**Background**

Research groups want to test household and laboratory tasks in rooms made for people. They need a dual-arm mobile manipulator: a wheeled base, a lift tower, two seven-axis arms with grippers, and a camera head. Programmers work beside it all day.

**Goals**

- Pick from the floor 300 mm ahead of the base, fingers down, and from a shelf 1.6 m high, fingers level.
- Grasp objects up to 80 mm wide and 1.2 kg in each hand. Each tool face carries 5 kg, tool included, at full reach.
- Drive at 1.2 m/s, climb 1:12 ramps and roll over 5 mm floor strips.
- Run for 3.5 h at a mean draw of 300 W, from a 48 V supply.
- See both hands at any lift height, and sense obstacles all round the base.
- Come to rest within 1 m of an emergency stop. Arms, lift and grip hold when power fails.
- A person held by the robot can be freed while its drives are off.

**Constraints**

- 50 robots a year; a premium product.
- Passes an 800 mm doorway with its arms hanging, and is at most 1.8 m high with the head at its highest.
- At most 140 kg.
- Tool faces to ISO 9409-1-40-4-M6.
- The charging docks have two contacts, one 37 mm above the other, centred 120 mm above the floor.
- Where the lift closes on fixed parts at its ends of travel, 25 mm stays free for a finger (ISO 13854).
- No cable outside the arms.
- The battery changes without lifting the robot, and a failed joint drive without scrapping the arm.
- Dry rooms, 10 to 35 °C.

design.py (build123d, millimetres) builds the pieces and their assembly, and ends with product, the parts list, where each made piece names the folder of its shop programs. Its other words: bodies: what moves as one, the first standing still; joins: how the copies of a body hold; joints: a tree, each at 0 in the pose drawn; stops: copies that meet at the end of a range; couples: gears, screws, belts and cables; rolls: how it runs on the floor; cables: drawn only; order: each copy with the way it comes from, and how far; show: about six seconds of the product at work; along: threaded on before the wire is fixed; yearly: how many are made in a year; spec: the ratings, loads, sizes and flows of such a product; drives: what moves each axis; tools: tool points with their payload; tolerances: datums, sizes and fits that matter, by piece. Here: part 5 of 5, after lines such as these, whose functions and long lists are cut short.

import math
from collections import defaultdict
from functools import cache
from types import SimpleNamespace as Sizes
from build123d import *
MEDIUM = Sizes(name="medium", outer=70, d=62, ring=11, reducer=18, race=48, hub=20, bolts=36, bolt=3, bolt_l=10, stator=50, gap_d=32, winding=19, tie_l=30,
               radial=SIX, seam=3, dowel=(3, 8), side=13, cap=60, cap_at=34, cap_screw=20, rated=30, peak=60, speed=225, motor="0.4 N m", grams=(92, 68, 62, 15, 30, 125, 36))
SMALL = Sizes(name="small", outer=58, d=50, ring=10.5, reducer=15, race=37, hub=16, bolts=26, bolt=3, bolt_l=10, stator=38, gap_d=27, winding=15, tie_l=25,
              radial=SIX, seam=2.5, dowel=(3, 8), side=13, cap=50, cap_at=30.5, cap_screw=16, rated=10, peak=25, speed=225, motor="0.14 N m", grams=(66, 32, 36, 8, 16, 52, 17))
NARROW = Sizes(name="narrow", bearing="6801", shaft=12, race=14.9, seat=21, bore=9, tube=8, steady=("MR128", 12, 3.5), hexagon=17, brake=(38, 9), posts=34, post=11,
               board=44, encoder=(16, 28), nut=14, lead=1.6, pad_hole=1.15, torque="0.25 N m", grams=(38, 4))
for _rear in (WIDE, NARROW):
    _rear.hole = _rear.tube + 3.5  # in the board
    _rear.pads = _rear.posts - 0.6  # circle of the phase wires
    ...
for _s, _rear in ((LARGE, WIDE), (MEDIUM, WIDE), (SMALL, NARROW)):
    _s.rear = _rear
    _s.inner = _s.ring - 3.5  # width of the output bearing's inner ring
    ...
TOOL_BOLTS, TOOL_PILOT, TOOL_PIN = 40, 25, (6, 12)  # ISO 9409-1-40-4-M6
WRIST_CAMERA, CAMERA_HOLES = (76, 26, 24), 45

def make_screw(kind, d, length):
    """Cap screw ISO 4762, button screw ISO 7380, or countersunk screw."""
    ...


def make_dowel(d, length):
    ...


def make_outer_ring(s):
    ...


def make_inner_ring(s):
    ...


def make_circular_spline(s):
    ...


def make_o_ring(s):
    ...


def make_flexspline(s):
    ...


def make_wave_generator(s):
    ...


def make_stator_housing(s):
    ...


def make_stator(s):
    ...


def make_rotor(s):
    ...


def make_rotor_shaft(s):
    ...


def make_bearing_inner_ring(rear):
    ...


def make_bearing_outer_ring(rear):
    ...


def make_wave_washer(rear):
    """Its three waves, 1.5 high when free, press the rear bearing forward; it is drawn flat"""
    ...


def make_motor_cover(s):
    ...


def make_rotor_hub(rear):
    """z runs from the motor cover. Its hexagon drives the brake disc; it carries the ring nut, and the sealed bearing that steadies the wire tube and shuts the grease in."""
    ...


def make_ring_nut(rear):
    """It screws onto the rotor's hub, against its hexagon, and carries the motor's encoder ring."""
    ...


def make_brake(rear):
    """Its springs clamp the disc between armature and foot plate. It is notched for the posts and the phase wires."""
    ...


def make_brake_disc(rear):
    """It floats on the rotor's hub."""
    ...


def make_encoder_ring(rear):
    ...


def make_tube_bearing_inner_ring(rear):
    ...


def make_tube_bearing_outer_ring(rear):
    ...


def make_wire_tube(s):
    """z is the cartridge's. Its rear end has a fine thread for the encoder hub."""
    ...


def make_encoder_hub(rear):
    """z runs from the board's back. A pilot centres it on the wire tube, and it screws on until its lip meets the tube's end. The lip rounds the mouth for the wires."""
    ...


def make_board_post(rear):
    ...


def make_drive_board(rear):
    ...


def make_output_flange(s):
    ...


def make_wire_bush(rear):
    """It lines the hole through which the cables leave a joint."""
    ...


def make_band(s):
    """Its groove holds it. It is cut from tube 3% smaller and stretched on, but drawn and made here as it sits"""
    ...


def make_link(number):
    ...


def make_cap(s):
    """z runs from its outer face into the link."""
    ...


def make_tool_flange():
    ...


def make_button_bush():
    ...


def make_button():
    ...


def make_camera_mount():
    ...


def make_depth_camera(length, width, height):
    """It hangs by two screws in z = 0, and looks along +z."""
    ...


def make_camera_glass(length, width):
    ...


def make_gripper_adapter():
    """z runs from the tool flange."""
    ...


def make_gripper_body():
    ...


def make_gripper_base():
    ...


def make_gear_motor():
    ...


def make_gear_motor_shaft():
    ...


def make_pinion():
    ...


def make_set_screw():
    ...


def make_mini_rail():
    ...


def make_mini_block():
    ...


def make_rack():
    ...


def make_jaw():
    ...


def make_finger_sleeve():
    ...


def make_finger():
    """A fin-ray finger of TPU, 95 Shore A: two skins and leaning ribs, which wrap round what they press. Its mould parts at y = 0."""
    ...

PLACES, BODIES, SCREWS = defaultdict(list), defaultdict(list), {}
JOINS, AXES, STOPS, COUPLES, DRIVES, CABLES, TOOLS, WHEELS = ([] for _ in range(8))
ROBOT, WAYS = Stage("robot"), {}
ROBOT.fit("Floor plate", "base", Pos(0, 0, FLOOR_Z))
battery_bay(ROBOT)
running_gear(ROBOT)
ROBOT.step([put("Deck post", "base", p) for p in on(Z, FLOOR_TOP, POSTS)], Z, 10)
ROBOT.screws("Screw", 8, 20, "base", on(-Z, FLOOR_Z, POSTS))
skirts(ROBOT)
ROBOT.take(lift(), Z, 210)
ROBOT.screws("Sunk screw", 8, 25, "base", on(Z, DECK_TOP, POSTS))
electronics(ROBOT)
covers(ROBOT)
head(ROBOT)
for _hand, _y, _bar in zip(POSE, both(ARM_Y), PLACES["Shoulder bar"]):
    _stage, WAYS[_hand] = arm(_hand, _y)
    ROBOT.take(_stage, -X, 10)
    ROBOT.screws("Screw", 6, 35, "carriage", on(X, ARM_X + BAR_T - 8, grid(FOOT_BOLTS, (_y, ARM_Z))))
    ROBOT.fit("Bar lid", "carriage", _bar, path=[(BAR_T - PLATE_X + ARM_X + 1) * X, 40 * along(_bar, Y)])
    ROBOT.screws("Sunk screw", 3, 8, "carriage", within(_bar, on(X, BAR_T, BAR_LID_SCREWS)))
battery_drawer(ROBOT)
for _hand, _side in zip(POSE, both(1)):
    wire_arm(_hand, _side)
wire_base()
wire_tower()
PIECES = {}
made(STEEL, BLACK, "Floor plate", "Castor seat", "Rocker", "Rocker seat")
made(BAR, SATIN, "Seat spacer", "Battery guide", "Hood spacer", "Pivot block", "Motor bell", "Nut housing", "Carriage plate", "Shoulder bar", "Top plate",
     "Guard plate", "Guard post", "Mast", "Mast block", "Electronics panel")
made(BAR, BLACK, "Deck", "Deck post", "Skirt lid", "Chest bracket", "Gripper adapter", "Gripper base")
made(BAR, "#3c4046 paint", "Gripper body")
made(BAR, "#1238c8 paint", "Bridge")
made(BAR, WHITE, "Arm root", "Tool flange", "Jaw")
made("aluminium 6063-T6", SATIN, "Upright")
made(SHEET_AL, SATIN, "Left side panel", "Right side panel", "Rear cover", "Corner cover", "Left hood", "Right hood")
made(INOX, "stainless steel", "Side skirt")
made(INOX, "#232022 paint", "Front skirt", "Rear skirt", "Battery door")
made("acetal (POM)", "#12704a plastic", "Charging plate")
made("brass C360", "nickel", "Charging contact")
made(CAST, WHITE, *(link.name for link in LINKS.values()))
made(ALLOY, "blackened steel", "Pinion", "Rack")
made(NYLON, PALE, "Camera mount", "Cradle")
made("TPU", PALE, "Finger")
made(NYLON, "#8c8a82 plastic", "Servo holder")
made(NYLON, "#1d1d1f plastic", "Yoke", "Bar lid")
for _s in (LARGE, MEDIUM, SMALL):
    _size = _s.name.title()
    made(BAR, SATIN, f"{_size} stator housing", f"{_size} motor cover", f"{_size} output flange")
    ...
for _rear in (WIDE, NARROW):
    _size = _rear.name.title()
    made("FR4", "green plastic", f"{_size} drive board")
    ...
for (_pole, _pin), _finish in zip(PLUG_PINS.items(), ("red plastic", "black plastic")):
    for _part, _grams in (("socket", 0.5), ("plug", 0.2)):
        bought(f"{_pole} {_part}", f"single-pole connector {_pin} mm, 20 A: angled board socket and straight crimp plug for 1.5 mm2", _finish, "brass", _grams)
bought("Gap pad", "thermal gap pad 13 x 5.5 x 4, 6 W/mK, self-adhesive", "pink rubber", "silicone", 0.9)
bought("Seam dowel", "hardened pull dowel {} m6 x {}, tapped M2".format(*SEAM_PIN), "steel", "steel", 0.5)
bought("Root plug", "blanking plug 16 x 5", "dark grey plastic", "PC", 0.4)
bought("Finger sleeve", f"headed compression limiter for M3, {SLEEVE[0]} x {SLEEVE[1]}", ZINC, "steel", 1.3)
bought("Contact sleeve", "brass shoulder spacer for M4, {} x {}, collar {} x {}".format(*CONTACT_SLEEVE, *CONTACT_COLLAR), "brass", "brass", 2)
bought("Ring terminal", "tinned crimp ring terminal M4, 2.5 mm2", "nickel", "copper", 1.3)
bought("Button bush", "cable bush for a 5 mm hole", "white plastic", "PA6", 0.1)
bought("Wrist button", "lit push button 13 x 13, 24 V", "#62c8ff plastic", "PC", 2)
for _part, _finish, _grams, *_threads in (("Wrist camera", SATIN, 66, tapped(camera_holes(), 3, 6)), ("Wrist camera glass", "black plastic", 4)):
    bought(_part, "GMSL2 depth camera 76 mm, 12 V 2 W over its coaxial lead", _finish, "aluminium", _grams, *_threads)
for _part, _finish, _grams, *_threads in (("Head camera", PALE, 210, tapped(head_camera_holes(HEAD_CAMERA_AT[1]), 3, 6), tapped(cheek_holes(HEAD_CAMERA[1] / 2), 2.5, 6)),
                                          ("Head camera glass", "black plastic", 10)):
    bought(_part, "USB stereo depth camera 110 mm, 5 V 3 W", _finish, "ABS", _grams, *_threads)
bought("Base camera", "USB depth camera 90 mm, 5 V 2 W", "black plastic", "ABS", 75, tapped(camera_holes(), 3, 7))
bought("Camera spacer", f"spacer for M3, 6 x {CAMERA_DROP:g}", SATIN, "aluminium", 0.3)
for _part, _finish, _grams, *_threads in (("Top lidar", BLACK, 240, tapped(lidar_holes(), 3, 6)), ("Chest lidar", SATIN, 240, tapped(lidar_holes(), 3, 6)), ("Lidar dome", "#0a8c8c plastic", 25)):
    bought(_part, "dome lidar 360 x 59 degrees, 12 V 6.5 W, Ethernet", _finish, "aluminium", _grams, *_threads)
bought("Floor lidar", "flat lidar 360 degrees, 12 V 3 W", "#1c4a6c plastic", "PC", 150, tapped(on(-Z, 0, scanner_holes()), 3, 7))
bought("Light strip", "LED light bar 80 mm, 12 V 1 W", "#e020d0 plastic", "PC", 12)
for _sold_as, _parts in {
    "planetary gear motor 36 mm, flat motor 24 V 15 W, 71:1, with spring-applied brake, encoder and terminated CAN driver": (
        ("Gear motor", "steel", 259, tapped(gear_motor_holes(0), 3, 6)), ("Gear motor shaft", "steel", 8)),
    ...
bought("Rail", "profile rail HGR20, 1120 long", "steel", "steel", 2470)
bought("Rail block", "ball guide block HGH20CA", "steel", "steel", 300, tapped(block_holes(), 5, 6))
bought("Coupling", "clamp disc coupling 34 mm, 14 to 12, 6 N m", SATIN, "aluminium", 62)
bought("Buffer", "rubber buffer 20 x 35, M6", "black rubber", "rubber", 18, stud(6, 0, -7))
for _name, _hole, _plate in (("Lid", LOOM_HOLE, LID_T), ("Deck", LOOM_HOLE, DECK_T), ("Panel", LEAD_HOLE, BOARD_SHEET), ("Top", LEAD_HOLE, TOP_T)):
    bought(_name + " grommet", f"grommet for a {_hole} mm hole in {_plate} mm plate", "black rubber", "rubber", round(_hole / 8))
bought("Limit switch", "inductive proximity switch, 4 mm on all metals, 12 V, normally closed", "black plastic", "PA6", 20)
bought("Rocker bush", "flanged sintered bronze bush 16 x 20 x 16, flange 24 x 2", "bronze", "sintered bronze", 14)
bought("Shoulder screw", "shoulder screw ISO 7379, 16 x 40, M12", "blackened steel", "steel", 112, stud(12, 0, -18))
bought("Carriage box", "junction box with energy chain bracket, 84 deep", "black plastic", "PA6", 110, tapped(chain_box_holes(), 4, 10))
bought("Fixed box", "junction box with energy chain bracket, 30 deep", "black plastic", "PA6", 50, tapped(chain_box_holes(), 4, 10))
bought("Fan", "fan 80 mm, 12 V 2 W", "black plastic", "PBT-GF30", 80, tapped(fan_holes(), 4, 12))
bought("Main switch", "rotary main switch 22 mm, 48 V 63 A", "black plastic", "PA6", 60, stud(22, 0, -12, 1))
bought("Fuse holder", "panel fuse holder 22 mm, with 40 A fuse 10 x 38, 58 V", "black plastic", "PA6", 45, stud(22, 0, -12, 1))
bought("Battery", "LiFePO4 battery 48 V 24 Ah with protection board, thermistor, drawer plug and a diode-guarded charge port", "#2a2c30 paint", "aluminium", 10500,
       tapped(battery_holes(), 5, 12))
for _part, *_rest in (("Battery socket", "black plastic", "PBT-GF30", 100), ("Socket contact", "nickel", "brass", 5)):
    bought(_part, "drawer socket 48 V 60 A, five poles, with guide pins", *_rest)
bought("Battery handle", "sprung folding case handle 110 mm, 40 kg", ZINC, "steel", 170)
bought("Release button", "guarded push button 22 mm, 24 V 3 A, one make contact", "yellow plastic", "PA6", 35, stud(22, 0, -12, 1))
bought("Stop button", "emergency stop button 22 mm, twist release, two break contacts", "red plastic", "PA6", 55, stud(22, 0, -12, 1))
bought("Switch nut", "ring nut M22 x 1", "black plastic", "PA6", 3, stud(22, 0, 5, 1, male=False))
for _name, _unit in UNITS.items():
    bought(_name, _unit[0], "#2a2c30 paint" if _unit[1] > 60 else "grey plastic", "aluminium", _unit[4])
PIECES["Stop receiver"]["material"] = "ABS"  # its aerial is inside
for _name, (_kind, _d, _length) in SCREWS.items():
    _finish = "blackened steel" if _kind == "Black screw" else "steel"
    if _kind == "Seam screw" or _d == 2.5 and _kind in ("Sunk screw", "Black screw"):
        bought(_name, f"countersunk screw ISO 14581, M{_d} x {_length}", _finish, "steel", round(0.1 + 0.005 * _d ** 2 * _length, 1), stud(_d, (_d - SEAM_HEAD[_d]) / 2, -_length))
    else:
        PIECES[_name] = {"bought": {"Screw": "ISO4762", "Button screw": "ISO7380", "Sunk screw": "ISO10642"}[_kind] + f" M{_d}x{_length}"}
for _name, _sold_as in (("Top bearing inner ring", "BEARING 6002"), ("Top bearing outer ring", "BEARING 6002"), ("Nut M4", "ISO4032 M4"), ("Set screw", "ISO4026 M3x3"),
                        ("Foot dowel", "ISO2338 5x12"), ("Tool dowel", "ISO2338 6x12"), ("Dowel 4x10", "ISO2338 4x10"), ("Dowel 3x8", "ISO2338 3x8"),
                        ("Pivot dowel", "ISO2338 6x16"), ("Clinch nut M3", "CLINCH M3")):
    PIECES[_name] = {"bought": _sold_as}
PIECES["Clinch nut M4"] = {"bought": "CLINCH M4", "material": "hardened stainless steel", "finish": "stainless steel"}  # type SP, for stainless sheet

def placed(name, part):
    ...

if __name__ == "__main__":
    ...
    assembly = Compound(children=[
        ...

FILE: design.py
        *placed("Medium wave generator", make_wave_generator(MEDIUM)),  # Medium wave generator
        *placed("Medium wire tube", make_wire_tube(MEDIUM)),  # Medium wire tube
        *placed("Dowel 3x8", make_dowel(*SMALL.dowel)),  # Dowel 3x8
        *placed("Medium output flange", make_output_flange(MEDIUM)),  # Medium output flange
        *placed("Medium band", make_band(MEDIUM)),  # Medium band
        *placed("Elbow link", make_link(3)),  # Elbow link
        *placed("Forearm", make_link(4)),  # Forearm
        *placed("Medium cap", make_cap(MEDIUM)),  # Medium cap
        *placed("Small rotor shaft", make_rotor_shaft(SMALL)),  # Small rotor shaft
        *placed("Small rotor", make_rotor(SMALL)),  # Small rotor
        *placed("Narrow bearing inner ring", make_bearing_inner_ring(NARROW)),  # Narrow bearing inner ring
        *placed("Narrow bearing outer ring", make_bearing_outer_ring(NARROW)),  # Narrow bearing outer ring
        *placed("Small stator housing", make_stator_housing(SMALL)),  # Small stator housing
        *placed("Small stator", make_stator(SMALL)),  # Small stator
        *placed("Narrow wave washer", make_wave_washer(NARROW)),  # Narrow wave washer
        *placed("Small motor cover", make_motor_cover(SMALL)),  # Small motor cover
        *placed("Small outer ring", make_outer_ring(SMALL)),  # Small outer ring
        *placed("Small circular spline", make_circular_spline(SMALL)),  # Small circular spline
        *placed("Small O-ring", make_o_ring(SMALL)),  # Small O-ring
        *placed("Small inner ring", make_inner_ring(SMALL)),  # Small inner ring
        *placed("Small flexspline", make_flexspline(SMALL)),  # Small flexspline
        *placed("Small wave generator", make_wave_generator(SMALL)),  # Small wave generator
        *placed("Narrow brake", make_brake(NARROW)),  # Narrow brake
        *placed("Narrow brake disc", make_brake_disc(NARROW)),  # Narrow brake disc
        *placed("Narrow rotor hub", make_rotor_hub(NARROW)),  # Narrow rotor hub
        *placed("Narrow board post", make_board_post(NARROW)),  # Narrow board post
        *placed("Narrow tube bearing inner ring", make_tube_bearing_inner_ring(NARROW)),  # Narrow tube bearing inner ring
        *placed("Narrow tube bearing outer ring", make_tube_bearing_outer_ring(NARROW)),  # Narrow tube bearing outer ring
        *placed("Narrow ring nut", make_ring_nut(NARROW)),  # Narrow ring nut
        *placed("Narrow encoder ring", make_encoder_ring(NARROW)),  # Narrow encoder ring
        *placed("Narrow encoder hub", make_encoder_hub(NARROW)),  # Narrow encoder hub
        *placed("Small wire tube", make_wire_tube(SMALL)),  # Small wire tube
        *placed("Narrow drive board", make_drive_board(NARROW)),  # Narrow drive board
        *placed("Small output flange", make_output_flange(SMALL)),  # Small output flange
        *placed("Narrow wire bush", make_wire_bush(NARROW)),  # Narrow wire bush
        *placed("Small band", make_band(SMALL)),  # Small band
        *placed("Wrist link", make_link(5)),  # Wrist link
        *placed("Hand link", make_link(6)),  # Hand link
        *placed("Small cap", make_cap(SMALL)),  # Small cap
        *placed("Tool flange", make_tool_flange()),  # Tool flange
        *placed("Button bush", make_button_bush()),  # Button bush
        *placed("Wrist button", make_button()),  # Wrist button
        *placed("Camera mount", make_camera_mount()),  # Camera mount
        *placed("Wrist camera", make_depth_camera(*WRIST_CAMERA)),  # Wrist camera
        *placed("Wrist camera glass", make_camera_glass(*WRIST_CAMERA[:2])),  # Wrist camera glass
        *placed("Gripper body", make_gripper_body()),  # Gripper body
        *placed("Gripper adapter", make_gripper_adapter()),  # Gripper adapter
        *placed("Tool dowel", make_dowel(*TOOL_PIN)),  # Tool dowel
        *placed("Gripper base", make_gripper_base()),  # Gripper base
        *placed("Gear motor", make_gear_motor()),  # Gear motor
        *placed("Gear motor shaft", make_gear_motor_shaft()),  # Gear motor shaft
        *placed("Pinion", make_pinion()),  # Pinion
        *placed("Set screw", make_set_screw()),  # Set screw
        *placed("Mini rail", make_mini_rail()),  # Mini rail
        *placed("Mini block", make_mini_block()),  # Mini block
        *placed("Rack", make_rack()),  # Rack
        *placed("Jaw", make_jaw()),  # Jaw
        *placed("Finger", make_finger()),  # Finger
        *placed("Finger sleeve", make_finger_sleeve()),  # Finger sleeve
        *placed("Black screw M2.5x16", make_screw("Black screw", 2.5, 16)),  # Black screw M2.5x16
        *placed("Black screw M2.5x20", make_screw("Black screw", 2.5, 20)),  # Black screw M2.5x20
        *placed("Black screw M2.5x25", make_screw("Black screw", 2.5, 25)),  # Black screw M2.5x25
        *placed("Button screw M2.5x6", make_screw("Button screw", 2.5, 6)),  # Button screw M2.5x6
        *placed("Button screw M3x6", make_screw("Button screw", 3, 6)),  # Button screw M3x6
        *placed("Button screw M3x8", make_screw("Button screw", 3, 8)),  # Button screw M3x8
        *placed("Button screw M3x12", make_screw("Button screw", 3, 12)),  # Button screw M3x12
        *placed("Button screw M4x8", make_screw("Button screw", 4, 8)),  # Button screw M4x8
        *placed("Button screw M4x10", make_screw("Button screw", 4, 10)),  # Button screw M4x10

        *placed("Button screw M4x20", make_screw("Button screw", 4, 20)),  # Button screw M4x20
        *placed("Button screw M5x12", make_screw("Button screw", 5, 12)),  # Button screw M5x12
        *placed("Screw M2.5x25", make_screw("Screw", 2.5, 25)),  # Screw M2.5x25
        *placed("Screw M2.5x30", make_screw("Screw", 2.5, 30)),  # Screw M2.5x30
        *placed("Screw M2.5x35", make_screw("Screw", 2.5, 35)),  # Screw M2.5x35
        *placed("Screw M3x8", make_screw("Screw", 3, 8)),  # Screw M3x8
        *placed("Screw M3x10", make_screw("Screw", 3, 10)),  # Screw M3x10
        *placed("Screw M3x12", make_screw("Screw", 3, 12)),  # Screw M3x12
        *placed("Screw M3x25", make_screw("Screw", 3, 25)),  # Screw M3x25
        *placed("Screw M4x6", make_screw("Screw", 4, 6)),  # Screw M4x6
        *placed("Screw M4x12", make_screw("Screw", 4, 12)),  # Screw M4x12
        *placed("Screw M4x14", make_screw("Screw", 4, 14)),  # Screw M4x14
        *placed("Screw M4x16", make_screw("Screw", 4, 16)),  # Screw M4x16
        *placed("Screw M5x12", make_screw("Screw", 5, 12)),  # Screw M5x12
        *placed("Screw M5x16", make_screw("Screw", 5, 16)),  # Screw M5x16
        *placed("Screw M5x25", make_screw("Screw", 5, 25)),  # Screw M5x25
        *placed("Screw M5x70", make_screw("Screw", 5, 70)),  # Screw M5x70
        *placed("Screw M6x10", make_screw("Screw", 6, 10)),  # Screw M6x10
        *placed("Screw M6x16", make_screw("Screw", 6, 16)),  # Screw M6x16
        *placed("Screw M6x20", make_screw("Screw", 6, 20)),  # Screw M6x20
        *placed("Screw M6x25", make_screw("Screw", 6, 25)),  # Screw M6x25
        *placed("Screw M6x30", make_screw("Screw", 6, 30)),  # Screw M6x30
        *placed("Screw M6x35", make_screw("Screw", 6, 35)),  # Screw M6x35
        *placed("Screw M6x80", make_screw("Screw", 6, 80)),  # Screw M6x80
        *placed("Screw M8x20", make_screw("Screw", 8, 20)),  # Screw M8x20
        *placed("Screw M8x25", make_screw("Screw", 8, 25)),  # Screw M8x25
        *placed("Seam screw M3x6", make_screw("Seam screw", 3, 6)),  # Seam screw M3x6
        *placed("Seam screw M3x8", make_screw("Seam screw", 3, 8)),  # Seam screw M3x8
        *placed("Sunk screw M2.5x6", make_screw("Sunk screw", 2.5, 6)),  # Sunk screw M2.5x6
        *placed("Sunk screw M2.5x8", make_screw("Sunk screw", 2.5, 8)),  # Sunk screw M2.5x8
        *placed("Sunk screw M2.5x14", make_screw("Sunk screw", 2.5, 14)),  # Sunk screw M2.5x14
        *placed("Sunk screw M3x8", make_screw("Sunk screw", 3, 8)),  # Sunk screw M3x8
        *placed("Sunk screw M3x10", make_screw("Sunk screw", 3, 10)),  # Sunk screw M3x10
        *placed("Sunk screw M3x12", make_screw("Sunk screw", 3, 12)),  # Sunk screw M3x12
        *placed("Sunk screw M4x12", make_screw("Sunk screw", 4, 12)),  # Sunk screw M4x12
        *placed("Sunk screw M4x16", make_screw("Sunk screw", 4, 16)),  # Sunk screw M4x16
        *placed("Sunk screw M5x12", make_screw("Sunk screw", 5, 12)),  # Sunk screw M5x12
        *placed("Sunk screw M8x25", make_screw("Sunk screw", 8, 25)),  # Sunk screw M8x25
    ])

product = {
    "name": "Dual-arm mobile manipulator on a lift tower",
    "yearly": 50,
    "pieces": PIECES,
    "bodies": BODIES,
    "joins": JOINS,
    "tolerances": {"together": [["Upright", "Deck"], ["Upright", "Top plate"]]},
    "joints": AXES,
    "stops": STOPS,
    "couples": COUPLES,
    "drives": DRIVES,
    "tools": TOOLS,
    "rolls": {"along": [-1, 0, 0], "wheels": WHEELS},
    # Supply rails: 48 V 40 A from the battery, through its socket, the fuse and the main switch to the terminal block. Two contactors in series switch the 48 V
    # drive rail (40 A); their coils hang on the delayed contacts of the safety relay, which both channels of the stop button feed.
    # The wireless stop's receiver has two contacts in series with that button's, and takes its 12 V through the same lead.
    # Two of its instant contacts hold the two-channel stop inputs of wheel driver, lift driver and both arm controllers (yellow, one lead each), the third
    # carries the head servos' 12 V, and its signal output goes to the computer. When they open, lift and arms stop within 0.2 s and the wheels ramp down at
    # 1.5 m/s2; each drive closes its brakes as it comes to rest, and after 1.2 s the rail drops (stop category 1).
    # In normal running the wheels ramp at 1 m/s2, up to 1.2 m/s. With a hand out past the base, and in reverse, the controller holds them to 0.5 m/s.
    # The drive rail feeds the wheel driver (2 x 15 A), the lift driver (30 A) and the two arm converters (24 V 21 A each), each with its own return.
    # The logic converter (12 V 12.5 A) stays on for the computer, switch, hub, safety relay, stop receiver, lights and fan. The lidars draw from the switch, the head and base
    # cameras from the hub, and each wrist camera from the computer, over its own uncut coaxial lead.
    # The release converter (24 V 2.5 A) stays on too: each release button puts it on the brake coils of one arm or of the wheels, past the drivers (white).
    # An arm controller without power shorts its bus, so that a released arm sinks against its own motors, at some 30 degrees a second with the rated load.
    # The lift has no release: only its driver opens its brake, and only while the servo holds the carriage.
    # The charging contacts go to the battery's charge port, whose diode keeps them dead off the charger.
    # Hub motors, their brakes and encoders: wheel driver, one cable each. Lift servo, its brake and encoder, and the three proximity switches: lift driver.
    # The computer commands both of these drivers over CAN (violet), the arm controllers over Ethernet (blue), and the head servos over a serial bus.
    # Each joint's motor (large 11.5 A and 23 peak, medium 7.3 and 15, small 2.6 and 6), brake (0.13 A) and two encoders: its own drive board, on the arm's bus.
    # That bus is 24 V 15 A, fused in the arm controller, and the same from end to end: two wires of 1.5 mm2 on single 20 A plugs of different sizes, and a
    # three-core lead for CAN and brake release. Gripper motor, its brake and the wrist button: its end, where CAN is terminated.
    # Red and black leads that start at a pole are single cores, as are those in a joint; the others have two cores or more.
    # The energy chain carries both arms' buses and the leads of the head, the chest lidar and the wrist cameras to the carriage.
    # The finished leads pass a wire tube (bore 6.5 or 8.5) one after the other: first the signal lead, whose flat plug is 4.2 x 1.2, then the
    # coaxial lead and the two power leads, whose straight plugs are 2.8 across. Each link holds a service loop, so that the next cartridge is plugged while
    # it is outside: the slack is drawn back through the cap's opening or the neck's mouth as it slides in, and coiled there.
    # Where a lead lies still in a hole without a grommet, it wears a sleeve, which isn't drawn
    "cables": CABLES,
    "order": ROBOT.steps,
    "show": [
        {"move": {"roll": 250, "head tilt": 35, "head pan": -20, "right gripper": 55}, "seconds": 1.5},
        {"move": {"lift": -60, "head tilt": 10}, "seconds": 1},
        {"move": {"right gripper": -40}, "seconds": 0.5},
        {"move": {"lift": 60, "right shoulder roll": 15, "right shoulder bend": 15, "right upper arm roll": 15, "right elbow": -20, "right forearm roll": -10,
                  "right wrist bend": -15, "right tool roll": 60, "left shoulder roll": 25, "left shoulder bend": 40, "left upper arm roll": -20, "left elbow": 45,
                  "left forearm roll": 60, "left wrist bend": 40, "left tool roll": -90, "left gripper": 340, "head pan": 30}, "seconds": 2},
        {"move": {"lift": -450, "roll": 0, "head tilt": 45}, "seconds": 2},
    ],
    "spec": {"grams": 124000, "volts": 48, "watts": 300, "run_hours": 3.5},
}
